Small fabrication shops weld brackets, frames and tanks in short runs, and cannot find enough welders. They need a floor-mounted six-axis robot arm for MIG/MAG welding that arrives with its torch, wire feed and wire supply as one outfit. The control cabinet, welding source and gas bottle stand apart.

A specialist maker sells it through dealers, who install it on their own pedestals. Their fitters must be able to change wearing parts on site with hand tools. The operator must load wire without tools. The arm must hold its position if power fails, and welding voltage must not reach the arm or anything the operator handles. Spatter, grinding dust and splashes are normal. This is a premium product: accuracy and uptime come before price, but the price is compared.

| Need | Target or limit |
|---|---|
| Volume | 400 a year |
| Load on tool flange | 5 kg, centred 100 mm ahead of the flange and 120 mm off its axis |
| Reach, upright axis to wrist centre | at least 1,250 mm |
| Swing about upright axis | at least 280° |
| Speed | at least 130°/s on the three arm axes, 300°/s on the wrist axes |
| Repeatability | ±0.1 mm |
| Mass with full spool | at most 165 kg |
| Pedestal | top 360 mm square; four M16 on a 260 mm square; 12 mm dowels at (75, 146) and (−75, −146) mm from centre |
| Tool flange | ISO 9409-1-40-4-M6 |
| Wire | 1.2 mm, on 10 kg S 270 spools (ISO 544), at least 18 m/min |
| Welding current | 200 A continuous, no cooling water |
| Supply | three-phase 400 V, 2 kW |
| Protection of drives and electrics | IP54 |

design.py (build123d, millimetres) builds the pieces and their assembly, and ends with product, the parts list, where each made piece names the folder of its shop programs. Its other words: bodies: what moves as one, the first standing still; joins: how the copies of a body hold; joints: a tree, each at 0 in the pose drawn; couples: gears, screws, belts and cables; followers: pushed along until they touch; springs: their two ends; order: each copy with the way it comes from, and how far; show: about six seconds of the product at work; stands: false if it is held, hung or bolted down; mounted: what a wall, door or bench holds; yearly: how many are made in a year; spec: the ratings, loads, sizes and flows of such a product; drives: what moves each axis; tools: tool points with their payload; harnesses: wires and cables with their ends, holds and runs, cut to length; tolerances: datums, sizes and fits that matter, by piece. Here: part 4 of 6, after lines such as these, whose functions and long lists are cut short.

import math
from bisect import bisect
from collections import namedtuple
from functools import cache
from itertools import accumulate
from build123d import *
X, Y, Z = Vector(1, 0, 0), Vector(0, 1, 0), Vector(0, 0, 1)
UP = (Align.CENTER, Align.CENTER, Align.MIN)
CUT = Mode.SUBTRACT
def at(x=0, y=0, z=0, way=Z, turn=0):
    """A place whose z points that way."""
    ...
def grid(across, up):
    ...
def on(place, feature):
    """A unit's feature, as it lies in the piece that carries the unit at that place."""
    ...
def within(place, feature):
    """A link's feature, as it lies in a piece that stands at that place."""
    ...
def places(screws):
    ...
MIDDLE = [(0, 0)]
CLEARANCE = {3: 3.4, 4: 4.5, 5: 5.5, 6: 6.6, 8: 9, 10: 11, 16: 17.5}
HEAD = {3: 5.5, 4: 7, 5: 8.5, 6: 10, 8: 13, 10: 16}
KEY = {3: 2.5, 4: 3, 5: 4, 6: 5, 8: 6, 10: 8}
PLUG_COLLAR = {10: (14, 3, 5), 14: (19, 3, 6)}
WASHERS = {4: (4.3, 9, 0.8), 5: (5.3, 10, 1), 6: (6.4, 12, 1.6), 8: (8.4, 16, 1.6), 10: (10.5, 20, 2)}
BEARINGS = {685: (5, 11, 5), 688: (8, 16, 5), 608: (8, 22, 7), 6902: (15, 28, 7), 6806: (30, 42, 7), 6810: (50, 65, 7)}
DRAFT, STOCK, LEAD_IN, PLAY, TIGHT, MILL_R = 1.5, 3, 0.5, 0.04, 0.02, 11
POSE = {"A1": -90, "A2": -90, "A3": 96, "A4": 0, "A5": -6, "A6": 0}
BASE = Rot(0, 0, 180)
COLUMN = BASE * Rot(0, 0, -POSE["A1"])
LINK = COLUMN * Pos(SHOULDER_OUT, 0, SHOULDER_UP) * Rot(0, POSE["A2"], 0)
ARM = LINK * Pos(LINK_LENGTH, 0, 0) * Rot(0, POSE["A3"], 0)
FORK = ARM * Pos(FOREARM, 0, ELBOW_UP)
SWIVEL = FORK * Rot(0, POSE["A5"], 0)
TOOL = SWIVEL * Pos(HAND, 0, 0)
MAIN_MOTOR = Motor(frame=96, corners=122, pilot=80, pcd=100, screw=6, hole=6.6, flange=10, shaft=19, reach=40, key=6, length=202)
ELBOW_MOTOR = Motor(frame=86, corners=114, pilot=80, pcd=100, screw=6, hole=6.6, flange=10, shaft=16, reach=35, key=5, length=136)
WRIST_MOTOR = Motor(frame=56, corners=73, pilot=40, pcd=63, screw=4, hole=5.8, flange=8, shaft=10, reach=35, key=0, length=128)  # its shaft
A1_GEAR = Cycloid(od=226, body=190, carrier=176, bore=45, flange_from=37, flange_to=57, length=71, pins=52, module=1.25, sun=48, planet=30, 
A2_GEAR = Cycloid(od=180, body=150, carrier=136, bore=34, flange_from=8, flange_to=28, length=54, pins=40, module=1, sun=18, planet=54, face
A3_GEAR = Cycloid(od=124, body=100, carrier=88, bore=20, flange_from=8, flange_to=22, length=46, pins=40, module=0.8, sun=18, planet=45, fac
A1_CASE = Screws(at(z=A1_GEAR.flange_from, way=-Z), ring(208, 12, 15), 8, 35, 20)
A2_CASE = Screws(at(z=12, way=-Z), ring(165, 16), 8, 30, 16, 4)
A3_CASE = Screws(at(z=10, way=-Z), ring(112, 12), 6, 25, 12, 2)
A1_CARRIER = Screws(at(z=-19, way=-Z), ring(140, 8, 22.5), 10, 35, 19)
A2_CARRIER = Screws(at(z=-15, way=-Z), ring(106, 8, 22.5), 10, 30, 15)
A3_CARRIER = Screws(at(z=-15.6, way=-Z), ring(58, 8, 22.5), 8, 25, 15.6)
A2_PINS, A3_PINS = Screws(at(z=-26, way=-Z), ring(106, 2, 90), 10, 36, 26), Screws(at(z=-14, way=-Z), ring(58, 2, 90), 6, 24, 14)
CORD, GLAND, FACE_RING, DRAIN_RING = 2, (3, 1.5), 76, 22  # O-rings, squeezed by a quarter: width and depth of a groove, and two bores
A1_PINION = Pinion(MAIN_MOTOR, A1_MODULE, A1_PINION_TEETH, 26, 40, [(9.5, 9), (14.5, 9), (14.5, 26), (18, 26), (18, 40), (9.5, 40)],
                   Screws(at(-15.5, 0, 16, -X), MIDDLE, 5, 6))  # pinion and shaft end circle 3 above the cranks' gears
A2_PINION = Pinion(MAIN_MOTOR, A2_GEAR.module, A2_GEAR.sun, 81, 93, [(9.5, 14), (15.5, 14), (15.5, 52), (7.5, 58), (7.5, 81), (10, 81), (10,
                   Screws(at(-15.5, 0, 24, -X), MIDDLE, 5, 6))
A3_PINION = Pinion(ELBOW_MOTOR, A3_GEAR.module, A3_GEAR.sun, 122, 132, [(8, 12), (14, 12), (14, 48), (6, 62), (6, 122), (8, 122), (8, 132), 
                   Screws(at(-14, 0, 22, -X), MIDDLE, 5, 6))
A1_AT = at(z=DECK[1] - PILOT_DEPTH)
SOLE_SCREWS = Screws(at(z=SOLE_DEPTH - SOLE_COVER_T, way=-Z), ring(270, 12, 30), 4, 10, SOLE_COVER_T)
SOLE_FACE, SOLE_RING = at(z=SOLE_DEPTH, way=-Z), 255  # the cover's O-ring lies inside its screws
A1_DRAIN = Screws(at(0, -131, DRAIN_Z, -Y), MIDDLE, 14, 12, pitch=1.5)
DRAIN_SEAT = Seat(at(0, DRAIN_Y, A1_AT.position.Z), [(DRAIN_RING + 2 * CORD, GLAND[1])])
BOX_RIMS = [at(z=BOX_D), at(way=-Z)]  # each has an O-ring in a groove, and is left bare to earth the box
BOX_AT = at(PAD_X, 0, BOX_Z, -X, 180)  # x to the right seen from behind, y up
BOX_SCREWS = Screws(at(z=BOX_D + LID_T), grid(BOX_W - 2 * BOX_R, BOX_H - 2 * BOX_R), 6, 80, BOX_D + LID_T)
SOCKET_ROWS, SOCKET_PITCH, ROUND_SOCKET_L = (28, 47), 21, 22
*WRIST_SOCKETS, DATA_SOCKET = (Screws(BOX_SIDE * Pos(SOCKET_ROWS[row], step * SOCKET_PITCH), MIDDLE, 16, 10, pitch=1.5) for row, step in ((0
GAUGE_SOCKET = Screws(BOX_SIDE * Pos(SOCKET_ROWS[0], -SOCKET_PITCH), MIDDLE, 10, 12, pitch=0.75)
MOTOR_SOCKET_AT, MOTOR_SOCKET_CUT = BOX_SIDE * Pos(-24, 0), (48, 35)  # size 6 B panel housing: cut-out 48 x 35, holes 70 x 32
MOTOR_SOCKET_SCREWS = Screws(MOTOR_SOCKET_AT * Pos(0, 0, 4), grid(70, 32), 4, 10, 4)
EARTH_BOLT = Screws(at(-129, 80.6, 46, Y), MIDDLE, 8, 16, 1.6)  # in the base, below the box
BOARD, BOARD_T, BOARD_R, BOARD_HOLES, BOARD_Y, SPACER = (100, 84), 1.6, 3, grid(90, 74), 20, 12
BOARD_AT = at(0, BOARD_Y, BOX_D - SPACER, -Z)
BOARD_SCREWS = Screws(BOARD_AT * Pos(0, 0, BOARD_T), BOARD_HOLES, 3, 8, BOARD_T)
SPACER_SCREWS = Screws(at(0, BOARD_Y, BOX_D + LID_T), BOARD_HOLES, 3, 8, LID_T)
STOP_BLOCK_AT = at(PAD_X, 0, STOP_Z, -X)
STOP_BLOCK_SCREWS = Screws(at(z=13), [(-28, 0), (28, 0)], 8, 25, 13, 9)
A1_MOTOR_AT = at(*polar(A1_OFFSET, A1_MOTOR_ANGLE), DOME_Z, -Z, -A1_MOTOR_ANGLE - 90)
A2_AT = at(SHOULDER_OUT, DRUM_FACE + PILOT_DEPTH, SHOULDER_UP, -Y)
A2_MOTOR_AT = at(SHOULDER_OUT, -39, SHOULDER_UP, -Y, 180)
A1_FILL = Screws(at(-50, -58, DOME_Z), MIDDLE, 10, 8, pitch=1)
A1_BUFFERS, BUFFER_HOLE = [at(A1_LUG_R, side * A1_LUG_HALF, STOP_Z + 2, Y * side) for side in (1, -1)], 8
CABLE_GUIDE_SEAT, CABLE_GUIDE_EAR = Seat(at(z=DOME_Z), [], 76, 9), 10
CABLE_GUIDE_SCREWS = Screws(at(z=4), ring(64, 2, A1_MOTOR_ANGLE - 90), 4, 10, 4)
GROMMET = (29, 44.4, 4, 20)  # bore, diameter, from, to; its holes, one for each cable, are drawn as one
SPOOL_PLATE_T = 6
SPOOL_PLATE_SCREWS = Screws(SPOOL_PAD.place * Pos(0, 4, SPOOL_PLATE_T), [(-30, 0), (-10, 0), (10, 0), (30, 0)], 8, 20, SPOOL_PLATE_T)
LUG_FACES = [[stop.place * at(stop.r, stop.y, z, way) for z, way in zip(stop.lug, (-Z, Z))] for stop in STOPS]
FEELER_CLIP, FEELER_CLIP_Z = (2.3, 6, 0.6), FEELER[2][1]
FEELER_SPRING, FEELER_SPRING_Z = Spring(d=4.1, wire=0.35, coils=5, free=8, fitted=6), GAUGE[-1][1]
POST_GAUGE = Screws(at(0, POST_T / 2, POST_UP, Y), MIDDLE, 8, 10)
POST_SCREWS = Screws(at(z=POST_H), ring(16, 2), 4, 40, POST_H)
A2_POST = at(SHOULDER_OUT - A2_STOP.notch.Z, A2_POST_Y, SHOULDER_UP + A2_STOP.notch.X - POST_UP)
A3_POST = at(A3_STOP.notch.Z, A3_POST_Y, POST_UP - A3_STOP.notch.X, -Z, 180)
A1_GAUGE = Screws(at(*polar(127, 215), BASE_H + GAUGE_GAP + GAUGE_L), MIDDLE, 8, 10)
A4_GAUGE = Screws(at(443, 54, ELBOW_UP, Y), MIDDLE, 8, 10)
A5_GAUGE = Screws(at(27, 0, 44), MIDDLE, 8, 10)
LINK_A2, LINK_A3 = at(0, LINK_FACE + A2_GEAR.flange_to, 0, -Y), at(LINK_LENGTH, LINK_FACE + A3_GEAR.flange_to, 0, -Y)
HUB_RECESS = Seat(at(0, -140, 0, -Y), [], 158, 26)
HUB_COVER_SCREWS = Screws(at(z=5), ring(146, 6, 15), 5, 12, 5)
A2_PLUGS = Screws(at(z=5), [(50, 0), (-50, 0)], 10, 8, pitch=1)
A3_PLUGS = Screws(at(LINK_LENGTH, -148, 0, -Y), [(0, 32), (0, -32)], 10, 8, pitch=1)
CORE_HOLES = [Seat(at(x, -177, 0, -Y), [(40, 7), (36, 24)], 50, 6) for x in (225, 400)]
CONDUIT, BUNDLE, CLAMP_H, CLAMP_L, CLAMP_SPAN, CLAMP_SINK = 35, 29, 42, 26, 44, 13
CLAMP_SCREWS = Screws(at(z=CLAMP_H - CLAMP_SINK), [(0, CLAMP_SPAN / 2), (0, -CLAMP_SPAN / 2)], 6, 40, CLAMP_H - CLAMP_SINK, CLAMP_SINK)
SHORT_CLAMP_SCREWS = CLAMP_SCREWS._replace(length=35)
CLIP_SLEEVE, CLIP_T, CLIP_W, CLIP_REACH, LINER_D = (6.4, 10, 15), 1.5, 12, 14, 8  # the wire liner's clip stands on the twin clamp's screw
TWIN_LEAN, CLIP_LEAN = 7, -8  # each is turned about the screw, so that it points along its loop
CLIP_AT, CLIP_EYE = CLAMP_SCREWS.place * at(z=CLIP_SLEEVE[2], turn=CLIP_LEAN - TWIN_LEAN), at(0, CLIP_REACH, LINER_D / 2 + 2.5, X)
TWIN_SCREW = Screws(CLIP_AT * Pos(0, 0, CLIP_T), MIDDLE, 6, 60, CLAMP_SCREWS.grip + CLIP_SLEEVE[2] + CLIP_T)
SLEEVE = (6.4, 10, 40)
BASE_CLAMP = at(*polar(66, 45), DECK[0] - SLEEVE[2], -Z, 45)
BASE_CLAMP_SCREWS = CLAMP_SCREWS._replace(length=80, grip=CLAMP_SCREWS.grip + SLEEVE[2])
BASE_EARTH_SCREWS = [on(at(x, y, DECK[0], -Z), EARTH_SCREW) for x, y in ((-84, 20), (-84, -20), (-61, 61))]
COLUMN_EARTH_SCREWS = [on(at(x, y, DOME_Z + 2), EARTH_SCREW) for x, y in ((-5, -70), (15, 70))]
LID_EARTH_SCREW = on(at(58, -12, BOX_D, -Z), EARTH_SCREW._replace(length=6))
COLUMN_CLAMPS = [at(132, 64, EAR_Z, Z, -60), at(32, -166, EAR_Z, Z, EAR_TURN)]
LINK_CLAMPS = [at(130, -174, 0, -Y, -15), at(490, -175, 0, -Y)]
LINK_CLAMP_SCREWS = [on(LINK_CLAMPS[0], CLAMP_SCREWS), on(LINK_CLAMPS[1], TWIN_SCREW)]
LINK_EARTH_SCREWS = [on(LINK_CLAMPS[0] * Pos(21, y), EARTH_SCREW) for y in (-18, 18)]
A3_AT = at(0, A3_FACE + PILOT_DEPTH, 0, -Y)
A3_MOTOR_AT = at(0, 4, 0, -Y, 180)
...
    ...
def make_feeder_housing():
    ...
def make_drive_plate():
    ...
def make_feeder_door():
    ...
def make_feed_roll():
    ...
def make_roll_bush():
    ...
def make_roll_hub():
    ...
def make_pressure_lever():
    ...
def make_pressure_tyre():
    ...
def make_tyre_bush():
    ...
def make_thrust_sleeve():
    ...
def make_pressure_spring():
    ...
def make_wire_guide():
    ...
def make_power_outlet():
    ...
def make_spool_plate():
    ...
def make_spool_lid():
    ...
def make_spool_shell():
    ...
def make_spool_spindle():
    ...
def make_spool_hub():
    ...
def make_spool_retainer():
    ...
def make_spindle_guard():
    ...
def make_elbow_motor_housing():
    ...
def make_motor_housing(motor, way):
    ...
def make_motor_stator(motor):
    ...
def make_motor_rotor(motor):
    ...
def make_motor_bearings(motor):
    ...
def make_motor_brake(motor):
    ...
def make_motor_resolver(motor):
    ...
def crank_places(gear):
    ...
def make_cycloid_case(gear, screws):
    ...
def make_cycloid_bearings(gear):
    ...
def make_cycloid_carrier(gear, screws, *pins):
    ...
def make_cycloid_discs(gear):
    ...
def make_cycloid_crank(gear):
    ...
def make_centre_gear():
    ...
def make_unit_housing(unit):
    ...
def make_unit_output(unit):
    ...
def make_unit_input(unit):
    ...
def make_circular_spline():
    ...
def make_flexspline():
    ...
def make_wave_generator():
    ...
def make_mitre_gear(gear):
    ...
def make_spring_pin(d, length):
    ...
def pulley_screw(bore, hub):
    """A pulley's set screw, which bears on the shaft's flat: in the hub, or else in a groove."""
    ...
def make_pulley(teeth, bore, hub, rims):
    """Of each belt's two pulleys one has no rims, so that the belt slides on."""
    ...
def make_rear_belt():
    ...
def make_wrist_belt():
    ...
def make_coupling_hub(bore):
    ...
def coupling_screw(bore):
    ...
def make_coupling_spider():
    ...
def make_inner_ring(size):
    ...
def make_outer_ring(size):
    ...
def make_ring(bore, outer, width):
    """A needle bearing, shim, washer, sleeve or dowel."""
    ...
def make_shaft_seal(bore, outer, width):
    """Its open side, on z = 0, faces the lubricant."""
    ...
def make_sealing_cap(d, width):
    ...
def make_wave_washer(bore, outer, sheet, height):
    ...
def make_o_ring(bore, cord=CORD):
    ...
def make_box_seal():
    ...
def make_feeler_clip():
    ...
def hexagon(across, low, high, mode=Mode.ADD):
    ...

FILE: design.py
@cache
def make_screw(standard, d, length):
    with BuildPart() as screw:
        spin([(0, -length), (0.38 * d, -length), (d / 2, 0.12 * d - length), (d / 2, 0), (0, 0)])
        if standard == "ISO4762":
            spin([(0, 0), (HEAD[d] / 2, 0), (HEAD[d] / 2, 0.9 * d), (HEAD[d] / 2 - 0.09 * d, d), (0, d)])
            hexagon(KEY[d], 0.45 * d, d, CUT)
        elif standard == "ISO4026":
            hexagon(d / 2, -d / 2, 0, CUT)
        else:
            spin(broken(band(0, *PLUG_COLLAR[d][:1], 0, PLUG_COLLAR[d][1])))
            hexagon(PLUG_COLLAR[d][2], -2, 5, CUT)
    return screw.part


def make_hexagon(d, across, height):
    """A nut or a tapped spacer."""
    with BuildPart() as nut:
        hexagon(across, 0, height)
        spin(band(0, d, 0, height), mode=CUT)
    return nut.part


def make_lock_nut():
    with BuildPart() as nut:
        add(make_hexagon(4, 7, 3.2))
        spin([(2, 3.2), (3.3, 3.2), (3.3, 4.5), (2.8, 5), (2, 5)])
    return nut.part


def make_shoulder_screw(pivot):
    with BuildPart() as screw:
        spin(band(0, pivot.screw.d, -pivot.screw.length, 0))
        spin(band(0, pivot.d - PLAY, 0, pivot.length))
        spin(broken(band(0, pivot.head, pivot.length, pivot.length + pivot.height)))
        hexagon(pivot.d / 2, pivot.length + pivot.height / 3, pivot.length + pivot.height, CUT)
    return screw.part


def make_thumb_screw(screw, head, height):
    return turned(broken([(0, -screw.length), (screw.d / 2, -screw.length), (screw.d / 2, 0), (head / 2, 0), (head / 2, height), (0, height)], 0.6))


def make_eye_bolt():
    d, length, eye, thick = EYE_BOLT
    with BuildPart() as bolt:
        spin(band(0, d, eye / 2 - 2, length))
        spin(band(d, eye, -thick / 2, thick / 2), at(way=Y))
    return bolt.part


def fluted(profile, low, count):
    """A knob or hand nut, with flutes from that height up."""
    with BuildPart() as knob:
        spin(broken(profile, 1))
        with Locations((0, 0, low)), PolarLocations(max(r for r, _ in profile) + 1, count):
            Cylinder(2, max(z for _, z in profile) - low, align=UP, mode=CUT)
    return knob.part


def make_pressure_knob():
    return fluted([(0, KNOB_THREAD), (2.5, KNOB_THREAD), (2.5, 0), (5.5, 0), (5.5, 10), (11, 10), (11, 21), (0, 21)], 10, 10)


@cache
def make_conduit_clamp(bore, twin=False):
    with BuildPart() as clamp:
        extrude(outline(grid(CLAMP_SPAN + (CONDUIT + 8 if twin else 14), CLAMP_H), 4, Plane(at(z=CLAMP_H / 2, way=X))), CLAMP_L / 2, both=True)
        drilled(at(CLAMP_L / 2, 0, CLAMP_H / 2, X), [(CLAMP_SPAN / 2, 0), (-CLAMP_SPAN / 2, 0)] if twin else MIDDLE, bore, CLAMP_L)
        cleared(CLAMP_SCREWS._replace(spots=MIDDLE) if twin else CLAMP_SCREWS)
    return clamp.part


def make_liner_clip():
    with BuildPart() as clip:
        with BuildSketch():
            SlotCenterPoint((0, CLIP_REACH / 2), (0, 0), CLIP_W - 1)
        extrude(amount=CLIP_T)
        spin(band(LINER_D, LINER_D + 4, -CLIP_W / 2, CLIP_W / 2), CLIP_EYE)
        drilled(at(z=CLIP_T), MIDDLE, CLEARANCE[TWIN_SCREW.d], CLIP_T)
    return clip.part


def sleeve_tip(*bends):
    place = at(z=16)
    for radius, angle, turn in bends:
        place *= Rot(0, 0, turn) * Pos(radius, 0) * Rot(0, angle, 0) * Pos(-radius, 0)
    return place


def make_kink_sleeve(*bends):
    """An end of the wire liner: its nipple, and the sleeve that keeps it from kinking."""
    with BuildPart() as sleeve:
        for k, (radius, angle, turn) in enumerate(bends):
            start = sleeve_tip(*bends[:k])
            with BuildSketch(Plane(start)):
                Circle(KINK_D / 2)
                Circle(1, mode=CUT)
            revolve(axis=Axis(start * Rot(0, 0, turn) * at(radius, way=Y)), revolution_arc=angle)
        spin(band(2, LINER_D, 4, 16))
    return sleeve.part


def make_motor_socket():
    with BuildPart() as socket:
        extrude(outline(grid(80, 43), 5), MOTOR_SOCKET_SCREWS.grip)
        extrude(outline(grid(60, 43), 4), 28)
        extrude(outline(grid(44, 34), 4.5), -12)
        extrude(outline(grid(50, 34), 2, Plane.XY.offset(28)), -18, mode=CUT)
        with Locations((0, 0, 10)), GridLocations(7, 6, 5, 4):
            Cylinder(1.25, 12, align=UP)
        spin(band(0, 7, -27, 27), at(z=17, way=Y))  # the locking lever's pivots, its two arms and its grip
        for y in (-22.5, 25):
            extrude(outline([(-7, 11), (7, 11), (7, 24), (-19, 50), (-28, 43)], 3, Plane.XZ.offset(-y)), 2.5)
        spin(band(0, 9, -24, 24), at(-22, 0, 43, Y))
        cleared(within(MOTOR_SOCKET_AT, MOTOR_SOCKET_SCREWS))
    return socket.part


def make_round_socket():
    end = ROUND_SOCKET_L
    with BuildPart() as socket:
        spin([(0, -10), (8, -10), (8, 0), (7.5, 0), (7.5, end), (6, end), (6, end - 10), (4, end - 10), (4, end - 2), (0, end - 2)])
        hexagon(18, 0, 4)
    return socket.part


def make_gauge_socket():
    return turned([(0, -GAUGE_SOCKET.length), (5, -GAUGE_SOCKET.length), (5, 0), (6.5, 0), (6.5, 3), (4, 3), (4, -4), (2.7, -4), (2.7, 2.5), (0, 2.5)])


def make_shock_sensor():
    with BuildPart() as sensor:
        spin(SENSOR)
        extrude(outline([(138, 20), (170, 20), (170, 33), (160, 40), (138, 40)], 3, Plane.ZY), 7, both=True)  # switch housing
        sink(band(0, NECK_HOLDER_SCREWS.d, -thread_end(NECK_HOLDER_SCREWS), 0), NECK_HOLDER_SCREWS)
        spin(band(0, KEYWAY[0], 0, INDEX_PIN[1] / 2 + 1), SENSOR_PIN_AT, CUT)
    return sensor.part


def make_cable_liner():
    """The plug shuts in its collar, whose flats let the gas by."""
    with BuildPart() as liner:
        spin(band(NECK_LINER[1], 11, *LINER_COLLAR))
        for turn in (0, 180):
            shaft_flat(5.5, *LINER_COLLAR, turn, 3.3)
        spin(LINER_END)
    return liner.part


def make_torch_cable_plug():
    with BuildPart() as plug:
        spin(BOOT)
        spin(band(0, 8, -9, 0), SHOCK_SOCKET)
    return plug.part


def make_feed_motor():
    with BuildPart() as motor:
        spin([(0, 0), (16, 0), (16, 26), (27, 26), (27, 66), (28, 66), (28, 90), (0, 90)], FEED_MOTOR_CAN)
        fillet(motor.edges().filter_by(GeomType.CIRCLE).sort_by(Axis.Y)[-1], 20)  # the domed cap of its encoder
        extrude(outline(grid(64, 60), 12), -46)
        spin(band(0, 12, -14, 0), FEED_SOCKET)
        Cylinder(FEED_PILOT / 2 - 0.05, 4, align=UP)
        spin(band(0, 10 + PLAY, -40, 4), mode=CUT)
        sink(band(0, FEED_MOTOR_SCREWS.d, -thread_end(FEED_MOTOR_SCREWS), -FEEDER_BACK), FEED_MOTOR_SCREWS)
    return motor.part


def make_feed_motor_shaft():
    with BuildPart() as shaft:
        spin(broken(band(0, 10 - TIGHT, -39.8, 29)))
        shaft_flat(5, 10, 29)
    return shaft.part


def make_gas_valve():
    length, width, height = VALVE
    with BuildPart() as valve:
        extrude(outline(grid(16, 44), 4), VALVE_SCREWS.grip)
        extrude(outline(grid(length, width), 3), height)
        spin(broken(band(0, 22, height, height + 26), 1.5))  # coil
        spin(band(0, 8, -12, 0), VALVE_SOCKET)
        spin(band(0, 11, -length / 2 - 8, length / 2 + 8), at(z=height / 2, way=X))
        spin(band(0, 4, -length, length), at(z=height / 2, way=X), CUT)
        cleared(VALVE_SCREWS)
    return valve.part


def make_gas_fitting():
    reach, _, high = GAS_ELBOW.position
    with BuildPart() as fitting:
        spin([(0, -4), (2.5, -4), (2.5, 0), (5, 0), (5, high + 6), (0, high + 6)])
        spin(band(0, 9, reach, 0), GAS_ELBOW)
        spin(band(0, 2.5, -4, high + 1), mode=CUT)
        spin(band(0, 4, reach - 1, 0), GAS_ELBOW, CUT)
    return fitting.part


def make_wire_spool():
    bore, rim, wire, core = SPOOL_BORE / 2, SPOOL_D / 2, SPOOL_D / 2 - 10, 98
    with BuildPart() as spool:
        spin([(bore, 0), (rim, 0), (rim, 4), (wire, 4), (wire, SPOOL_W - 4), (rim, SPOOL_W - 4), (rim, SPOOL_W), (core, SPOOL_W), (core, 60), (bore + 8, 60), (bore + 8, SPOOL_W), (bore, SPOOL_W)])
        drilled(at(way=-Z), [(SPOOL_PIN_R, 0)], 10, 12)
    return spool.part


# ---------------------------------------------------------------- where things stand

A1_FIXED, A1_TURNING = BASE * A1_AT, COLUMN * A1_AT
A2_FIXED, A2_TURNING = COLUMN * A2_AT, LINK * LINK_A2
A3_FIXED, A3_TURNING = LINK * LINK_A3, ARM * A3_AT
BOX, DRIVE, FEEDER, SPOOL = BASE * BOX_AT, ARM * DRIVE_AT, ARM * FEEDER_AT, COLUMN * SPOOL_AT
A4, A5, A6, FLANGE, TORCH, TIP = ARM * A4_AT, FORK * RIGHT, SWIVEL * A6_AT, TOOL * ON_FLANGE, TOOL * TORCH_AT, TOOL * TIP_AT
HUB, OUT = LINK * HUB_RECESS.place, FEEDER * OUTLET_AT
MOTORS = {"A1": (COLUMN * A1_MOTOR_AT, MAIN_MOTOR, -Y), "A2": (COLUMN * A2_MOTOR_AT, MAIN_MOTOR, Z), "A3": (ARM * A3_MOTOR_AT, ELBOW_MOTOR, X),
          **{axis: (DRIVE * place, WRIST_MOTOR, -Z) for axis, place in zip(("A4", "A5", "A6"), WRIST_MOTORS_AT)}}
M1, M2, M3, M4, M5, M6 = (place for place, _, _ in MOTORS.values())
REAR_BELTS = [DRIVE * A4_SIDE * Pos(0, 0, A4_BELT_Z), DRIVE * A5_SIDE * Pos(0, 0, A5_BELT_Z)]
MOTOR_PULLEY = at(REAR_CENTRES, turn=180 / REAR_TEETH)
WRIST_ROTORS = [DRIVE * side * MOTOR_PULLEY * Pos(0, 0, MOTOR_Z) for side in (A4_SIDE, A5_SIDE)] + [DRIVE * at(z=MOTOR_Z - STOOL_L, turn=90)]
ROD_HUB, MOTOR_HUB = DRIVE * at(z=COUPLING_Z, way=-Z), DRIVE * at(z=COUPLING_Z - COUPLING[1], turn=90)
WRIST_SHAFTS = [FORK * place for place in (CROSS_RIGHT, CROSS_LEFT, LEFT, RIGHT)]
SIDES = [FORK * RIGHT, FORK * LEFT]
IDLERS = [side * IDLER_AT for side in SIDES]
A6_LAG = Rot(0, 0, POSE["A5"])  # A5 rolls the last mitre gear round its mate
SMALL_MITRES = [FORK * CROSS_REAR, SWIVEL * ON_FLANGE * A6_LAG, *WRIST_SHAFTS[1:3]]
POSTS, CABLE_WAY = [COLUMN * A2_POST, ARM * A3_POST], COLUMN * CABLE_GUIDE_SEAT.place

GAUGES = [COLUMN * A1_GAUGE.place, *(post * POST_GAUGE.place for post in POSTS), ARM * A4_GAUGE.place, FORK * LEFT * A5_GAUGE.place]
CLAMPS = [COLUMN * place for place in COLUMN_CLAMPS] + [ARM * place for place in ARM_CLAMPS] + [LINK * LINK_CLAMPS[0]]
TWIN, CABLE_CLAMP = LINK * LINK_CLAMPS[1] * Rot(0, 0, TWIN_LEAN), BASE * BASE_CLAMP
BUFFERS = [[LINK * face for face in faces] for faces in LUG_FACES]
GUIDES = [FEEDER * INLET_SCREW.place, COLUMN * LINER_SCREW.place]
SHAFT_BEARINGS = [shaft * Pos(0, 0, z) for shaft in WRIST_SHAFTS[:3] for z in BEARINGS_Z] + [A5 * Pos(0, 0, WAVE_BEARING_Z)]
SHAFT_SEALS = [shaft * Pos(0, 0, SHAFT_SEAL_Z) for shaft in WRIST_SHAFTS[:3]] + [A5 * Pos(0, 0, WAVE_SEAL_Z)]
TUBE_BEARINGS = [DRIVE * Pos(0, 0, z) for z in TUBE_BEARINGS_Z]
TENSIONER = FEEDER * TENSIONER_AT
SPRING, PRESSURE_ROLL = TENSIONER * Pos(0, 0, THRUST_SLEEVE[-1][1]), FEEDER * at(ROLL_X, LEVER_Y, WIRE_Z - BEARINGS[608][2] / 2)
VALVE_PORTS = [ARM * VALVE_AT * at(side * (VALVE[0] / 2 + 8), 0, VALVE[2] / 2, X * side) for side in (-1, 1)]
IN_GLAND = Pos(0, 0, -GLAND[1] / 2)

# All screws but those of the lids, the liner and the terminals go in with medium thread lock, which also seals the holes that are tapped through.
FASTENERS = {
    "A1 case screw": [on(A1_TURNING, A1_CASE)], "A1 carrier screw": [on(A1_FIXED, A1_CARRIER)],
    "A2 case screw": [on(A2_TURNING, A2_CASE)], "A2 carrier screw": [on(A2_FIXED, A2_CARRIER)],
    "A3 case screw": [on(A3_FIXED, A3_CASE)], "A3 carrier screw": [on(A3_TURNING, A3_CARRIER)],
    "Main motor screw": [on(place, motor_screws(MAIN_MOTOR)) for place in (M1, M2, M3)],
    "Wrist motor screw": [on(place, WRIST_MOTOR_SCREWS) for place in (M4, M5)],
    "Stool screw": [on(DRIVE, STOOL_SCREWS)], "Motor plate screw": [on(DRIVE, MOTOR_PLATE_SCREWS)],
    "Pinion set screw": [on(M1, A1_PINION.screw), on(M2, A2_PINION.screw), on(M3, A3_PINION.screw)],
    "Hub cover screw": [on(HUB, HUB_COVER_SCREWS)],
    "Oil plug": [on(COLUMN, A1_FILL), on(HUB, A2_PLUGS), on(LINK, A3_PLUGS)], "Drain plug": [on(BASE, A1_DRAIN)],
    "Grease plug": [*(on(FORK, plug) for plug in FORK_PLUGS), on(SWIVEL, SWIVEL_PLUGS)],
    "Post screw": [on(post, POST_SCREWS) for post in POSTS],
    "Stop block screw": [on(BASE * STOP_BLOCK_AT, STOP_BLOCK_SCREWS)], "Cable guide screw": [on(CABLE_WAY, CABLE_GUIDE_SCREWS)],
    "Box screw": [on(BOX, BOX_SCREWS)], "Earth bolt": [on(BASE, EARTH_BOLT)], "Socket screw": [on(BOX, MOTOR_SOCKET_SCREWS)],
    "Board screw": [on(BOX, BOARD_SCREWS)], "Spacer screw": [on(BOX, SPACER_SCREWS)],
    "A4 unit screw": [on(A4, A4_UNIT_SCREWS)], "A4 output screw": [on(A4, A4_OUTPUT_SCREWS)], "Fork screw": [on(FORK * FORK_HUB_AT, FORK_SCREWS)],
    "Input screw": [on(A4, A4_INPUT_SCREWS), on(A6 * A6_LAG, A6_INPUT_SCREWS)],
    "Wave set screw": [on(A5, WAVE_SCREW)], "Idler screw": [on(place, IDLER_SCREW) for place in IDLERS],
    "Cartridge screw": [on(place, CARTRIDGE_SCREWS) for place in WRIST_SHAFTS[:2]], "Cheek screw": [on(side, HEAD_SCREWS) for side in SIDES],
    "Spline screw": [on(A5, SPLINE_SCREWS)], "Cup screw": [on(SWIVEL * RIGHT, CUP_SCREWS)],
    "Belt cover screw": [on(side * COVER_AT, COVER_SCREWS) for side in SIDES],
    "A6 unit screw": [on(A6, A6_UNIT_SCREWS)], "Flange screw": [on(FLANGE, FLANGE_SCREWS)],
    "Wrist pulley set screw": [on(shaft * Pos(0, 0, PULLEY_Z), pulley_screw(8, 1)) for shaft in WRIST_SHAFTS],
    "Hub set screw": [*(on(belt * MOTOR_PULLEY, pulley_screw(10, PULLEY_HUB)) for belt in REAR_BELTS), on(MOTOR_HUB, coupling_screw(10)), on(ROD_HUB, coupling_screw(8)),
                      on(FORK * CROSS_REAR, TUBE_MITRE_SCREW)],
    "Tube set screw": [*(on(DRIVE, screw) for screw in A4_TUBE_SCREWS), on(REAR_BELTS[1], pulley_screw(15, PULLEY_HUB))],
    "Clamp screw": [*(on(place, CLAMP_SCREWS) for place in CLAMPS[:2]), on(LINK, LINK_CLAMP_SCREWS[0])], "Twin clamp screw": [on(TWIN, TWIN_SCREW)],
    "Short clamp screw": [on(place, SHORT_CLAMP_SCREWS) for place in CLAMPS[2:4]],
    "Long clamp screw": [on(CABLE_CLAMP, BASE_CLAMP_SCREWS)], "Sole screw": [on(BASE, SOLE_SCREWS)],
    "Earth screw": [*(on(BASE, screw) for screw in BASE_EARTH_SCREWS), *(on(COLUMN, screw) for screw in COLUMN_EARTH_SCREWS),
                    *(on(LINK, screw) for screw in LINK_EARTH_SCREWS), on(ARM, ARM_EARTH_SCREW)], "Lid earth screw": [on(BOX, LID_EARTH_SCREW)],
    "Torch arm screw": [on(FLANGE, TORCH_ARM_SCREWS)], "Holder screw": [on(TOOL, HOLDER_SCREW)], "Holder foot screw": [on(TOOL, FOOT_SCREW)],
    "Torch clamp screw": [on(TOOL, TORCH_CLAMP_SCREWS)],
    "Pinch screw": [on(TOOL, PINCH_SCREWS)], "Neck holder screw": [on(TORCH, NECK_HOLDER_SCREWS)],
    "Bracket screw": [on(ARM, BRACKET_SCREWS)], "Valve screw": [on(ARM * VALVE_AT, VALVE_SCREWS)], "Feeder screw": [on(FEEDER, FEEDER_SCREWS)],
    "Feed motor screw": [on(FEEDER * FEED_MOTOR_AT, FEED_MOTOR_SCREWS)],
    "Roll set screw": [on(FEEDER * FEED_MOTOR_AT, FEED_ROLL_SCREW)],
    "Outlet screw": [on(OUT, OUTLET_SCREWS)], "Power screw": [on(OUT, POWER_SCREW)], "Stand screw": [on(ARM, STAND_SCREWS)],
    "Guide set screw": [on(place, GUIDE_SCREW) for place in GUIDES],
    "Spool plate screw": [on(COLUMN, SPOOL_PLATE_SCREWS)],
    "Spool drive screw": [on(SPOOL, DRIVE_PIN)], "Spindle screw": [on(SPOOL, SPINDLE_SCREW)], "Guard screw": [on(SPOOL, GUARD_SCREWS)],
}


def standard_of(name):
    return "ISO4026" if name.endswith("set screw") else "DIN908" if name.endswith("plug") else "ISO4762"


def fitted(name):
    first = FASTENERS[name][0]
    return [place * make_screw(standard_of(name), first.d, first.length) for screws in FASTENERS[name] for place in places(screws)]


def washers(*names):
    return [place * Pos(0, 0, -WASHERS[screws.d][2]) * make_ring(*WASHERS[screws.d]) for name in names for screws in FASTENERS[name] for place in places(screws)]


def driven(pins):
    """Spring pins, sunk by 1."""
    return [place * Pos(0, 0, -1 - pins.length / 2) * make_spring_pin(pins.d, pins.length) for place in places(pins)]


def at_each(spots, piece):
    return [place * piece for place in spots]


def groove_of(gear):
    return Pos(0, 0, gear.flange_to + 4.4)


if __name__ == "__main__":
    assembly = Compound(children=[
        BASE * make_base_frame(),  # Base frame-1
        BASE * make_sole_cover(),  # Sole cover-1
        BASE * STOP_BLOCK_AT * make_stop_block(),  # Stop block-1
        BOX * make_connector_box(),  # Connector box-1
        BOX * make_box_lid(),  # Box lid-1
        BOX * MOTOR_SOCKET_AT * make_motor_socket(),  # Motor socket-1
        *at_each([BOX * rim * IN_GLAND for rim in BOX_RIMS], make_box_seal()),  # Box O ring
        *at_each([BOX * socket.place for socket in WRIST_SOCKETS], make_round_socket()),  # Wrist socket
        BOX * DATA_SOCKET.place * make_round_socket(),  # Data socket-1
        BOX * GAUGE_SOCKET.place * make_gauge_socket(),  # Gauge socket-1
        *washers("Earth bolt"),  # Earth washer
        BOX * BOARD_AT * make_converter_board(),  # Converter board-1
        *at_each([BOX * BOARD_AT * Pos(x, y, -SPACER) for x, y in BOARD_HOLES], make_hexagon(3, 5.5, SPACER)),  # Board spacer
        BASE * DRAIN_SEAT.place * IN_GLAND * make_o_ring(DRAIN_RING),  # Drain O ring-1
        BASE * SOLE_FACE * IN_GLAND * make_o_ring(SOLE_RING),  # Sole O ring-1
        *at_each([place * Pos(0, 0, 4) * IN_GLAND for place in (M1, M2, M3)], make_o_ring(FACE_RING)),  # Motor O ring
        *at_each([place * IN_GLAND for place in (A2_FIXED, A3_TURNING)], make_o_ring(FACE_RING)),  # Carrier O ring
        A1_FIXED * make_cable_tube(),  # Cable tube-1
        A1_FIXED * make_cycloid_carrier(A1_GEAR, A1_CARRIER),  # A1 reducer carrier-1
        A1_FIXED * make_cycloid_discs(A1_GEAR),  # A1 reducer discs-1
        *at_each([A1_FIXED * place for place in crank_places(A1_GEAR)], make_cycloid_crank(A1_GEAR)),  # A1 reducer crank
        A1_TURNING * make_cycloid_case(A1_GEAR, A1_CASE),  # A1 reducer case-1
        A1_TURNING * make_cycloid_bearings(A1_GEAR),  # A1 reducer bearings-1
        A1_FIXED * make_centre_gear(),  # A1 reducer centre gear-1
        A1_TURNING * groove_of(A1_GEAR) * make_o_ring(A1_GEAR.body - 3),  # A1 O ring-1
        A1_TURNING * Pos(0, 0, 103) * make_inner_ring(6810),  # Large bearing inner ring-1
        A1_TURNING * Pos(0, 0, 103) * make_outer_ring(6810),  # Large bearing outer ring-1
        A1_TURNING * Pos(0, 0, 111) * make_shaft_seal(45, 62, 8),  # Tube seal-1
        COLUMN * make_column(),  # Column-1
        CABLE_WAY * make_cable_guide(),  # Cable guide-1
        CABLE_WAY * turned(band(*GROMMET)),  # Grommet-1
        *at_each([COLUMN * place for place in A1_BUFFERS], make_a1_buffer()),  # A1 buffer
        M1 * make_motor_housing(*MOTORS["A1"][1:]),  # A1 motor housing-1
        M2 * make_motor_housing(*MOTORS["A2"][1:]),  # A2 motor housing-1
        *at_each([M1, M2], make_motor_stator(MAIN_MOTOR)),  # Main motor stator
        *at_each([M1, M2], make_motor_rotor(MAIN_MOTOR)),  # Main motor rotor
        *at_each([M1, M2], make_motor_bearings(MAIN_MOTOR)),  # Main motor bearings
        *at_each([M1, M2], make_motor_brake(MAIN_MOTOR)),  # Main motor brake
        *at_each([M1, M2], make_motor_resolver(MAIN_MOTOR)),  # Main motor resolver
        M1 * make_a1_pinion(),  # A1 pinion-1
        M2 * make_a2_pinion(),  # A2 pinion-1
        A2_FIXED * make_cycloid_carrier(A2_GEAR, A2_CARRIER, A2_PINS),  # A2 reducer carrier-1
        *washers("A1 carrier screw", "A2 carrier screw"),  # Carrier washer
        *driven(on(A2_FIXED, A2_PINS)),  # A2 carrier pin
        A2_FIXED * make_cycloid_discs(A2_GEAR),  # A2 reducer discs-1
        *at_each([A2_FIXED * place for place in crank_places(A2_GEAR)], make_cycloid_crank(A2_GEAR)),  # A2 reducer crank
        A2_TURNING * make_cycloid_case(A2_GEAR, A2_CASE),  # A2 reducer case-1
        A2_TURNING * make_cycloid_bearings(A2_GEAR),  # A2 reducer bearings-1
        A2_TURNING * groove_of(A2_GEAR) * make_o_ring(A2_GEAR.body - 3),  # A2 O ring-1
        LINK * make_link_arm(),  # Link arm-1
        HUB * make_hub_cover(),  # Hub cover-1
        HUB * Pos(0, 0, -3) * make_o_ring(131),  # Cover O ring-1
        *at_each([LINK * seat.place for seat in CORE_HOLES], make_sealing_cap(40, 7)),  # Core cap
        *at_each(BUFFERS[0], make_a2_buffer()),  # A2 buffer
        *at_each(BUFFERS[1], make_a3_buffer()),  # A3 buffer
        *at_each(POSTS, make_gauge_post()),  # Gauge post
        *at_each(GAUGES, make_gauge_cartridge()),  # Gauge cartridge
        *at_each(GAUGES, make_gauge_feeler()),  # Gauge feeler
        *at_each([gauge * Pos(0, 0, FEELER_SPRING_Z) for gauge in GAUGES], make_feeler_spring()),  # Feeler spring
        *at_each([gauge * Pos(0, 0, FEELER_CLIP_Z) for gauge in GAUGES], make_feeler_clip()),  # Feeler clip
        *at_each(GAUGES, make_gauge_cap()),  # Gauge cap
        A3_FIXED * make_cycloid_case(A3_GEAR, A3_CASE),  # A3 reducer case-1
        A3_FIXED * make_cycloid_bearings(A3_GEAR),  # A3 reducer bearings-1
        A3_FIXED * groove_of(A3_GEAR) * make_o_ring(A3_GEAR.body - 3),  # A3 O ring-1
        A3_TURNING * make_cycloid_carrier(A3_GEAR, A3_CARRIER, A3_PINS),  # A3 reducer carrier-1
        *washers("A3 carrier screw"),  # A3 carrier washer
        *driven(on(A3_TURNING, A3_PINS)),  # A3 carrier pin
        A3_TURNING * make_cycloid_discs(A3_GEAR),  # A3 reducer discs-1
        *at_each([A3_TURNING * place for place in crank_places(A3_GEAR)], make_cycloid_crank(A3_GEAR)),  # A3 reducer crank
        ARM * make_forearm(),  # Forearm-1
        *at_each([ARM * seat.place for seat in BELT_WINDOWS], make_sealing_cap(*BELT_WINDOWS[0].steps[0])),  # Window cap
        M3 * make_elbow_motor_housing(),  # A3 motor housing-1
        M3 * make_motor_stator(ELBOW_MOTOR),  # A3 motor stator-1
        M3 * make_motor_rotor(ELBOW_MOTOR),  # A3 motor rotor-1
        M3 * make_motor_bearings(ELBOW_MOTOR),  # A3 motor bearings-1
        M3 * make_motor_brake(ELBOW_MOTOR),  # A3 motor brake-1
        M3 * make_motor_resolver(ELBOW_MOTOR),  # A3 motor resolver-1
        M3 * make_a3_pinion(),  # A3 pinion-1
        DRIVE * make_motor_plate(),  # Motor plate-1
        DRIVE * make_motor_stool(),  # Motor stool-1
        *at_each([DRIVE * DOWELS_AT * Pos(x, y, PLATE_T - DOWEL[1]) for x, y in PLATE_DOWELS], make_ring(0, *DOWEL)),  # Plate dowel
        *at_each([M4, M5, M6], make_motor_housing(*MOTORS["A4"][1:])),  # Wrist motor housing
        *at_each([M4, M5, M6], make_motor_stator(WRIST_MOTOR)),  # Wrist motor stator
        *at_each(WRIST_ROTORS, make_motor_rotor(WRIST_MOTOR)),  # Wrist motor rotor
        *at_each([M4, M5, M6], make_motor_bearings(WRIST_MOTOR)),  # Wrist motor bearings
        *at_each([M4, M5, M6], make_motor_brake(WRIST_MOTOR)),  # Wrist motor brake
        *at_each([M4, M5, M6], make_motor_resolver(WRIST_MOTOR)),  # Wrist motor resolver
        *at_each([belt * MOTOR_PULLEY for belt in REAR_BELTS], make_pulley(REAR_TEETH, 10, PULLEY_HUB, False)),  # Motor pulley
        REAR_BELTS[0] * make_pulley(REAR_TEETH, 26, 0, True),  # A4 tube pulley-1
        REAR_BELTS[1] * make_pulley(REAR_TEETH, 15, PULLEY_HUB, True),  # A5 tube pulley-1
        *at_each(REAR_BELTS, make_rear_belt()),  # Rear belt
        MOTOR_HUB * make_coupling_hub(10),  # Coupling motor hub-1
        MOTOR_HUB * make_coupling_spider(),  # Coupling spider-1
        ROD_HUB * make_coupling_hub(8),  # Coupling rod hub-1
        DRIVE * make_a4_drive_tube(),  # A4 drive tube-1
        DRIVE * A5_SIDE * make_a5_drive_tube(),  # A5 drive tube-1
        DRIVE * make_a6_drive_rod(),  # A6 drive rod-1
        DRIVE * make_steady_bush(),  # Steady bush-1
        *at_each([SMALL_MITRES[0] * Pos(0, 0, SMALL_MITRE.back), DRIVE * Pos(0, 0, COUPLING_Z)], make_ring(8.1, 14, 1)),  # Thrust washer
        *at_each([DRIVE * Pos(0, 0, z) for z in TUBE_NEEDLES_Z], make_ring(TUBE_NEEDLE[0] + PLAY, *TUBE_NEEDLE[1:])),  # Tube needle bearing
        *at_each([DRIVE * Pos(0, 0, z) for z in (475.9, -112)], make_ring(8 + PLAY, 12, 10)),  # Rod needle bearing
        *at_each(TUBE_BEARINGS, make_inner_ring(6902)),  # Tube bearing inner ring
        *at_each(TUBE_BEARINGS, make_outer_ring(6902)),  # Tube bearing outer ring
        A4 * Pos(0, 0, A4_IN) * make_a4_input_hub(),  # A4 input hub-1
        A4 * make_unit_housing(A4_UNIT),  # A4 reducer housing-1
        A4 * make_unit_input(A4_UNIT),  # A4 reducer input-1
        A4 * make_unit_output(A4_UNIT),  # A4 reducer output-1
        FORK * FORK_HUB_AT * make_a4_output_hub(),  # A4 output hub-1
        FORK * FORK_HUB_AT * HUB_SEAL_AT * make_shaft_seal(*HUB_SEAL),  # Hub seal-1
        FORK * FORK_HUB_AT * HUB_FACE * IN_GLAND * make_o_ring(HUB_RING),  # Hub O ring-1
        FORK * make_wrist_fork(),  # Wrist fork-1
        *washers("Fork screw"),  # Fork washer
        *at_each([FORK * seat.place for seat in A5_BUFFER_SEATS], turned(A5_BUFFER)),  # A5 buffer
        FORK * at(FORK_CAP_X, way=X) * make_sealing_cap(52, 7),  # Fork cap-1
        *at_each(WRIST_SHAFTS[:2], make_bearing_cartridge()),  # Bearing cartridge
        *at_each([shaft * Pos(0, 0, CARTRIDGE_RING[1]) for shaft in WRIST_SHAFTS[:2]], make_o_ring(CARTRIDGE_RING[0])),  # Cartridge O ring
        *at_each(SHAFT_SEALS, make_shaft_seal(*SHAFT_SEAL)),  # Shaft seal
        *at_each(SHAFT_BEARINGS, make_inner_ring(688)),  # Shaft bearing inner ring
        *at_each(SHAFT_BEARINGS, make_outer_ring(688)),  # Shaft bearing outer ring
        WRIST_SHAFTS[0] * make_a5_cross_shaft(),  # A5 cross shaft-1
        *at_each(WRIST_SHAFTS[1:3], make_a6_cross_shaft()),  # A6 cross shaft
        FORK * CROSS_REAR * make_mitre_gear(TUBE_MITRE),  # Tube mitre gear-1
        FORK * CROSS_REAR * Pos(0, 0, TUBE_MITRE.back) * make_ring(15.1, 19, 1),  # Gear shim-1
        WRIST_SHAFTS[0] * make_mitre_gear(CROSS_MITRE),  # Cross mitre gear-1
        WRIST_SHAFTS[0] * pin_mouth(CROSS_MITRE, 0) * make_spring_pin(GEAR_PIN_D, CROSS_MITRE.pin_length),  # Long gear pin-1
        *at_each(SMALL_MITRES, make_mitre_gear(SMALL_MITRE)),  # Small mitre gear
        *at_each([place * pin_mouth(SMALL_MITRE, 0) for place in SMALL_MITRES], make_spring_pin(GEAR_PIN_D, SMALL_MITRE.pin_length)),  # Gear pin
        *at_each([shaft * Pos(0, 0, PULLEY_Z) for shaft in WRIST_SHAFTS[:2]], make_pulley(WRIST_TEETH, 8, 1, False)),  # Wrist pulley
        *at_each([side * Pos(0, 0, PULLEY_Z) for side in SIDES], make_pulley(WRIST_TEETH, 8, 1, True)),  # Head pulley
        *at_each(IDLERS, make_idler_bush()),  # Idler bush

        *at_each([place * Pos(0, 0, IDLER_Z) for place in IDLERS], make_inner_ring(6902)),  # Idler inner ring
        *at_each([place * Pos(0, 0, IDLER_Z) for place in IDLERS], make_outer_ring(6902)),  # Idler outer ring
        *at_each([shaft * Pos(0, 0, PULLEY_Z) for shaft in WRIST_SHAFTS[:2]], make_wrist_belt()),  # Wrist belt
        A5 * make_a5_carrier(),  # A5 gear carrier-1
        A5 * make_a5_cap(),  # A5 bearing cap-1
        A5 * make_circular_spline(),  # A5 circular spline-1
        *at_each([A5 * Pos(0, 0, z) for z in SPLINE_RINGS_Z], make_o_ring(SPLINE_RING, SMALL_CORD)),  # Spline O ring
        SWIVEL * RIGHT * make_flexspline(),  # A5 flexspline-1
        A5 * make_wave_generator(),  # A5 wave generator-1
        A5 * make_wave_shaft(),  # Wave shaft-1
        SWIVEL * RIGHT * make_cup_clamp(),  # Cup clamp-1
        *at_each([SWIVEL * RIGHT * CUP_SCREWS.place * Pos(x, y, -CUP_PIN[1] / 2) for x, y in CUP_PINS], make_spring_pin(*CUP_PIN)),  # Cup pin
        A5 * Pos(0, 0, 21) * make_inner_ring(685),  # Pilot bearing inner ring-1
        A5 * Pos(0, 0, 21) * make_outer_ring(685),  # Pilot bearing outer ring-1
        A5 * Pos(0, 0, 24) * make_inner_ring(6810),  # Large bearing inner ring-2
        A5 * Pos(0, 0, 24) * make_outer_ring(6810),  # Large bearing outer ring-2
        SIDES[1] * make_trunnion(),  # Trunnion-1
        SIDES[1] * make_trunnion_shim(),  # Trunnion shim-1
        SIDES[1] * Pos(0, 0, 24) * make_inner_ring(6806),  # Cheek bearing inner ring-1
        SIDES[1] * Pos(0, 0, 24) * make_outer_ring(6806),  # Cheek bearing outer ring-1
        *at_each([side * Pos(0, 0, CHEEK_OUT) for side in SIDES], make_cover_gasket()),  # Cover gasket
        *at_each([side * COVER_AT for side in SIDES], make_belt_cover()),  # Belt cover
        *at_each([side * COVER_AT * COVER_HOLE.place for side in SIDES], make_sealing_cap(16, 4)),  # Cover cap
        SWIVEL * make_swivel_housing(),  # Swivel housing-1
        SMALL_MITRES[1] * make_a6_input_shaft(),  # A6 input shaft-1
        A6 * make_unit_housing(A6_UNIT),  # A6 reducer housing-1
        A6 * Pos(0, 0, -SMALL_GLAND / 2) * make_o_ring(A6_UNIT.body, SMALL_CORD),  # A6 O ring-1
        A6 * A6_LAG * make_unit_input(A6_UNIT),  # A6 reducer input-1
        A6 * Rot(0, 0, 180 / A6_UNIT.out_screws) * make_unit_output(A6_UNIT),  # A6 reducer output-1
        FLANGE * make_tool_flange(),  # Tool flange-1
        FLANGE * Pos(*FLANGE_PIN_AT[0], -6) * make_ring(0, *FLANGE_PIN),  # Flange dowel-1
        FLANGE * Pos(*ARM_PIN_AT[0], ADAPTER_T - 6) * make_ring(0, *FLANGE_PIN),  # Flange dowel-2
        FLANGE * make_torch_adapter(),  # Torch adapter-1
        FLANGE * make_torch_arm(),  # Torch arm-1
        *at_each([FLANGE * Pos(x, y) for x, y in TORCH_ARM_SCREWS.spots], make_insulating_bush()),  # Insulating bush
        *washers("Torch arm screw"),  # Torch arm washer
        TOOL * make_torch_holder(),  # Torch holder-1
        TOOL * make_torch_clamp(),  # Torch clamp-1
        TORCH * make_shock_sensor(),  # Shock sensor-1
        TORCH * turned(SENSOR_CORE),  # Shock sensor core-1
        TORCH * turned(TORCH_PLUG),  # Torch end plug-1
        TORCH * lathed(TORCH_NUT),  # Torch end nut-1
        *at_each([place * Pos(0, 0, z) for place, z in zip((OUT, TORCH), PLUG_RINGS_Z)], make_o_ring(PLUG_RING, SMALL_CORD)),  # Plug O ring
        TORCH * make_torch_cable_boot(),  # Torch cable boot-1
        *at_each([TORCH * SENSOR_PIN_AT * Pos(0, 0, -INDEX_PIN[1] / 2), TORCH * NECK_PIN_AT * Pos(0, 0, -NECK_PIN_SUNK - INDEX_PIN[1])], make_ring(0, *INDEX_PIN)),  # Index pin
        TORCH * make_neck_holder(),  # Neck holder-1
        TORCH * make_neck_nut(),  # Neck nut-1
        TORCH * make_neck_plug(),  # Neck plug-1
        TORCH * Pos(0, 0, NECK_RING[1]) * make_o_ring(NECK_RING[0], SMALL_CORD),  # Neck O ring-1
        TORCH * make_thrust_ring(),  # Thrust ring-1
        TORCH * make_neck_collar(),  # Neck collar-1
        TOOL * make_neck_conductor(),  # Neck conductor-1
        TOOL * make_neck_sleeve(),  # Neck sleeve-1
        TOOL * make_torch_neck(),  # Torch neck-1
        TOOL * swan_neck(*NECK_LINER, TORCH_PLUG[0][1], CONTACT_TIP[2][1]),  # Neck liner-1
        TIP * make_insulator(),  # Insulator-1
        TIP * make_nozzle_seat(),  # Nozzle seat-1
        TIP * make_tip_holder(),  # Tip holder-1
        TIP * make_contact_tip(),  # Contact tip-1
        *at_each(CLAMPS, make_conduit_clamp(CONDUIT)),  # Conduit clamp
        TWIN * make_conduit_clamp(CONDUIT, True),  # Twin clamp-1
        TWIN * CLAMP_SCREWS.place * make_ring(*CLIP_SLEEVE),  # Clip sleeve-1
        TWIN * CLIP_AT * make_liner_clip(),  # Liner clip-1
        CABLE_CLAMP * make_conduit_clamp(BUNDLE),  # Cable clamp-1
        *at_each([CABLE_CLAMP * Pos(x, y, -SLEEVE[2]) for x, y in CLAMP_SCREWS.spots], make_ring(*SLEEVE)),  # Clamp sleeve
        *washers("Earth screw", "Lid earth screw"),  # Earth screw washer
        *washers("Wrist motor screw", "Stool screw"),  # Motor washer
        ARM * make_feeder_bracket(),  # Feeder bracket-1
        ARM * VALVE_AT * make_gas_valve(),  # Gas valve-1
        ARM * make_feeder_stand(),  # Feeder stand-1
        *at_each([FEEDER * place * at(z=-FEEDER_SCREWS.grip, way=-Z) for place in places(FEEDER_SCREWS)], make_hexagon(5, 8, 4.7)),  # Feeder nut
        FEEDER * make_feeder_housing(),  # Feeder housing-1
        FEEDER * make_feeder_door(),  # Feeder door-1
        *at_each([FEEDER * place for place in DOOR_INSERTS], turned(band(*INSERT[:2], -INSERT[2], 0))),  # Door insert
        *at_each([FEEDER * place for place in OUTLET_INSERTS], turned(band(*INSERT[:2], -INSERT[2], 0))),  # Outlet insert
        FEEDER * DOOR_PIVOT.screw.place * make_shoulder_screw(DOOR_PIVOT),  # Door pivot-1
        FEEDER * DOOR_PIVOT.screw.place * Pos(0, 0, DOOR_T) * make_wave_washer(*DOOR_WASHER, DOOR_PIVOT.length - DOOR_T),  # Door washer-1
        FEEDER * DOOR_SCREW.place * make_thumb_screw(DOOR_SCREW, *DOOR_KNOB),  # Door screw-1
        FEEDER * make_drive_plate(),  # Drive plate-1
        FEEDER * FEED_MOTOR_AT * make_feed_motor(),  # Feed motor-1
        FEEDER * FEED_MOTOR_AT * make_feed_motor_shaft(),  # Feed motor shaft-1
        FEEDER * FEED_MOTOR_AT * make_feed_roll(),  # Feed roll-1
        FEEDER * FEED_MOTOR_AT * make_roll_bush(),  # Roll bush-1
        FEEDER * FEED_MOTOR_AT * make_roll_hub(),  # Roll hub-1
        FEEDER * make_pressure_lever(),  # Pressure lever-1
        FEEDER * LEVER_PIVOT.screw.place * make_shoulder_screw(LEVER_PIVOT),  # Pivot screw-1
        FEEDER * ROLL_PIN_AT * Pos(0, 0, -ROLL_PIN[1]) * make_ring(0, *ROLL_PIN),  # Pressure roll pin-1
        *at_each([PRESSURE_ROLL * Pos(0, 0, z) for z in (-0.4, BEARINGS[608][2])], make_ring(8.1, 12, 0.4)),  # Roll shim
        PRESSURE_ROLL * make_inner_ring(608),  # Pressure roll inner ring-1
        PRESSURE_ROLL * make_outer_ring(608),  # Pressure roll outer ring-1
        PRESSURE_ROLL * make_tyre_bush(),  # Tyre bush-1
        PRESSURE_ROLL * make_pressure_tyre(),  # Pressure tyre-1
        FEEDER * EYE_PIVOT.screw.place * make_shoulder_screw(EYE_PIVOT),  # Eye pivot-1
        FEEDER * EYE_PIVOT.screw.place * make_ring(*EYE_SPACER),  # Eye spacer-1
        TENSIONER * make_eye_bolt(),  # Eye bolt-1
        TENSIONER * make_thrust_sleeve(),  # Thrust sleeve-1
        SPRING * make_pressure_spring(),  # Pressure spring-1
        TENSIONER * Pos(0, 0, KNOB_Z) * make_pressure_knob(),  # Pressure knob-1
        *at_each(GUIDES, make_wire_guide()),  # Wire guide
        GUIDES[0] * make_kink_sleeve(*KINK_SLEEVES[0]),  # Feeder sleeve-1
        GUIDES[1] * make_kink_sleeve(*KINK_SLEEVES[1]),  # Spool sleeve-1
        GUIDES[1] * at(z=-SPOOL_PLATE_T, way=-Z) * make_hexagon(10, 16, 5),  # Guide nut-1
        OUT * make_power_outlet(),  # Power outlet-1
        OUT * Pos(0, 0, OUTLET[0][1]) * make_ring(*CAPILLARY),  # Capillary-1
        OUT * GAS_PORT.place * make_gas_fitting(),  # Gas fitting-1
        OUT * make_torch_cable_plug(),  # Torch cable plug-1
        OUT * fluted(UNION_NUT, 40, 16),  # Torch cable nut-1
        OUT * make_cable_liner(),  # Cable liner-1
        OUT * Pos(0, 0, LINER_RING[1]) * make_o_ring(LINER_RING[0], SMALL_CORD),  # Liner O ring-1
        COLUMN * make_spool_plate(),  # Spool plate-1
        SPOOL * make_spindle_guard(),  # Spindle guard-1
        SPOOL * make_spool_shell(),  # Spool shell-1
        SPOOL * LID_AT * make_spool_lid(),  # Spool lid-1
        *at_each([SPOOL * place for place in LID_STUDS_AT], make_shoulder_screw(LID_STUD)),  # Lid stud
        *at_each([SPOOL * place * at(z=-PAN_T, way=-Z) for place in LID_STUDS_AT], make_lock_nut()),  # Lid nut
        SPOOL * LID_SCREW.place * Pos(0, 0, -2 * PAN_T) * turned(PRESS_NUT),  # Lid press nut-1
        SPOOL * LID_SCREW.place * make_thumb_screw(LID_SCREW, *LID_KNOB),  # Lid screw-1
        SPOOL * make_spool_spindle(),  # Spool spindle-1
        SPOOL * at(z=-SPOOL_PLATE_T, way=-Z) * make_hexagon(16, 24, 14.8),  # Spindle nut-1
        SPOOL * make_spool_hub(),  # Spool hub-1
        SPOOL * Pos(0, 0, BRAKE_Z) * make_ring(*BRAKE_SHIM),  # Brake shim-1
        SPOOL * Pos(0, 0, BRAKE_Z + BRAKE_SHIM[2]) * make_wave_washer(*BRAKE_WASHER, BRAKE_HEIGHT),  # Brake washer-1
        SPOOL * SPINDLE_SCREW.place * Pos(0, 0, -SPINDLE_SCREW.grip) * make_ring(8.4, 30, SPINDLE_SCREW.grip),  # Spindle washer-1
        SPOOL * Pos(0, 0, 14) * make_wire_spool(),  # Wire spool-1
        SPOOL * make_spool_retainer(),  # Spool retainer-1
        *fitted("A1 case screw"),  # A1 case screw
        *fitted("A1 carrier screw"),  # A1 carrier screw
        *fitted("A2 case screw"),  # A2 case screw
        *fitted("A2 carrier screw"),  # A2 carrier screw
        *fitted("A3 case screw"),  # A3 case screw
        *fitted("A3 carrier screw"),  # A3 carrier screw
        *fitted("Main motor screw"),  # Main motor screw
        *fitted("Wrist motor screw"),  # Wrist motor screw
        *fitted("Stool screw"),  # Stool screw
        *fitted("Motor plate screw"),  # Motor plate screw
        *fitted("Pinion set screw"),  # Pinion set screw
        *fitted("Hub cover screw"),  # Hub cover screw
        *fitted("Oil plug"),  # Oil plug
        *fitted("Drain plug"),  # Drain plug
        *fitted("Stop block screw"),  # Stop block screw
        *fitted("Grease plug"),  # Grease plug
        *fitted("Post screw"),  # Post screw
        *fitted("Cable guide screw"),  # Cable guide screw
        *fitted("Box screw"),  # Box screw
        *fitted("Earth bolt"),  # Earth bolt
        *fitted("Socket screw"),  # Socket screw
        *fitted("Board screw"),  # Board screw
        *fitted("Spacer screw"),  # Spacer screw
        *fitted("A4 unit screw"),  # A4 unit screw
        *fitted("A4 output screw"),  # A4 output screw
        *fitted("Fork screw"),  # Fork screw
        *fitted("Input screw"),  # Input screw
        *fitted("Wave set screw"),  # Wave set screw
        *fitted("Idler screw"),  # Idler screw
        *fitted("Cartridge screw"),  # Cartridge screw
        *fitted("Cheek screw"),  # Cheek screw
        *fitted("Spline screw"),  # Spline screw
        *fitted("Cup screw"),  # Cup screw
        *fitted("Belt cover screw"),  # Belt cover screw
        *fitted("A6 unit screw"),  # A6 unit screw
        *fitted("Flange screw"),  # Flange screw
        *fitted("Wrist pulley set screw"),  # Wrist pulley set screw
        *fitted("Hub set screw"),  # Hub set screw
        *fitted("Tube set screw"),  # Tube set screw
        *fitted("Clamp screw"),  # Clamp screw
        *fitted("Twin clamp screw"),  # Twin clamp screw
        *fitted("Short clamp screw"),  # Short clamp screw
        *fitted("Long clamp screw"),  # Long clamp screw
        *fitted("Earth screw"),  # Earth screw
        *fitted("Lid earth screw"),  # Lid earth screw
        *fitted("Torch arm screw"),  # Torch arm screw
        *fitted("Holder screw"),  # Holder screw
        *fitted("Holder foot screw"),  # Holder foot screw
        *fitted("Torch clamp screw"),  # Torch clamp screw
        *fitted("Pinch screw"),  # Pinch screw
        *fitted("Neck holder screw"),  # Neck holder screw
        *fitted("Bracket screw"),  # Bracket screw
        *fitted("Valve screw"),  # Valve screw
        *fitted("Feeder screw"),  # Feeder screw
        *fitted("Sole screw"),  # Sole screw
        *fitted("Feed motor screw"),  # Feed motor screw
        *fitted("Roll set screw"),  # Roll set screw
        *fitted("Outlet screw"),  # Outlet screw
        *fitted("Power screw"),  # Power screw
        *fitted("Stand screw"),  # Stand screw
        *fitted("Guide set screw"),  # Guide set screw
        *fitted("Spool plate screw"),  # Spool plate screw
        *fitted("Spool drive screw"),  # Spool drive screw
        *fitted("Spindle screw"),  # Spindle screw
        *fitted("Guard screw"),  # Guard screw
    ])


# ---------------------------------------------------------------- the product

def spot(place, x=0, y=0, z=0):
    return [round(v, 3) for v in (place * Pos(x, y, z)).position]


def heading(place, way=Z):
    return [round(v, 6) for v in (place * Pos(way)).position - place.position]


def one(*names):
    """Copies by name; a name without a number is its first copy."""
    return [name if name[-1].isdigit() else f"{name}-1" for name in names]


def some(name, *numbers):
    return [f"{name}-{k}" for k in numbers]


def screw_set(name, k=0):
    before = sum(len(screws.spots) for screws in FASTENERS[name][:k])
    return some(name, *range(before + 1, before + 1 + len(FASTENERS[name][k].spots)))
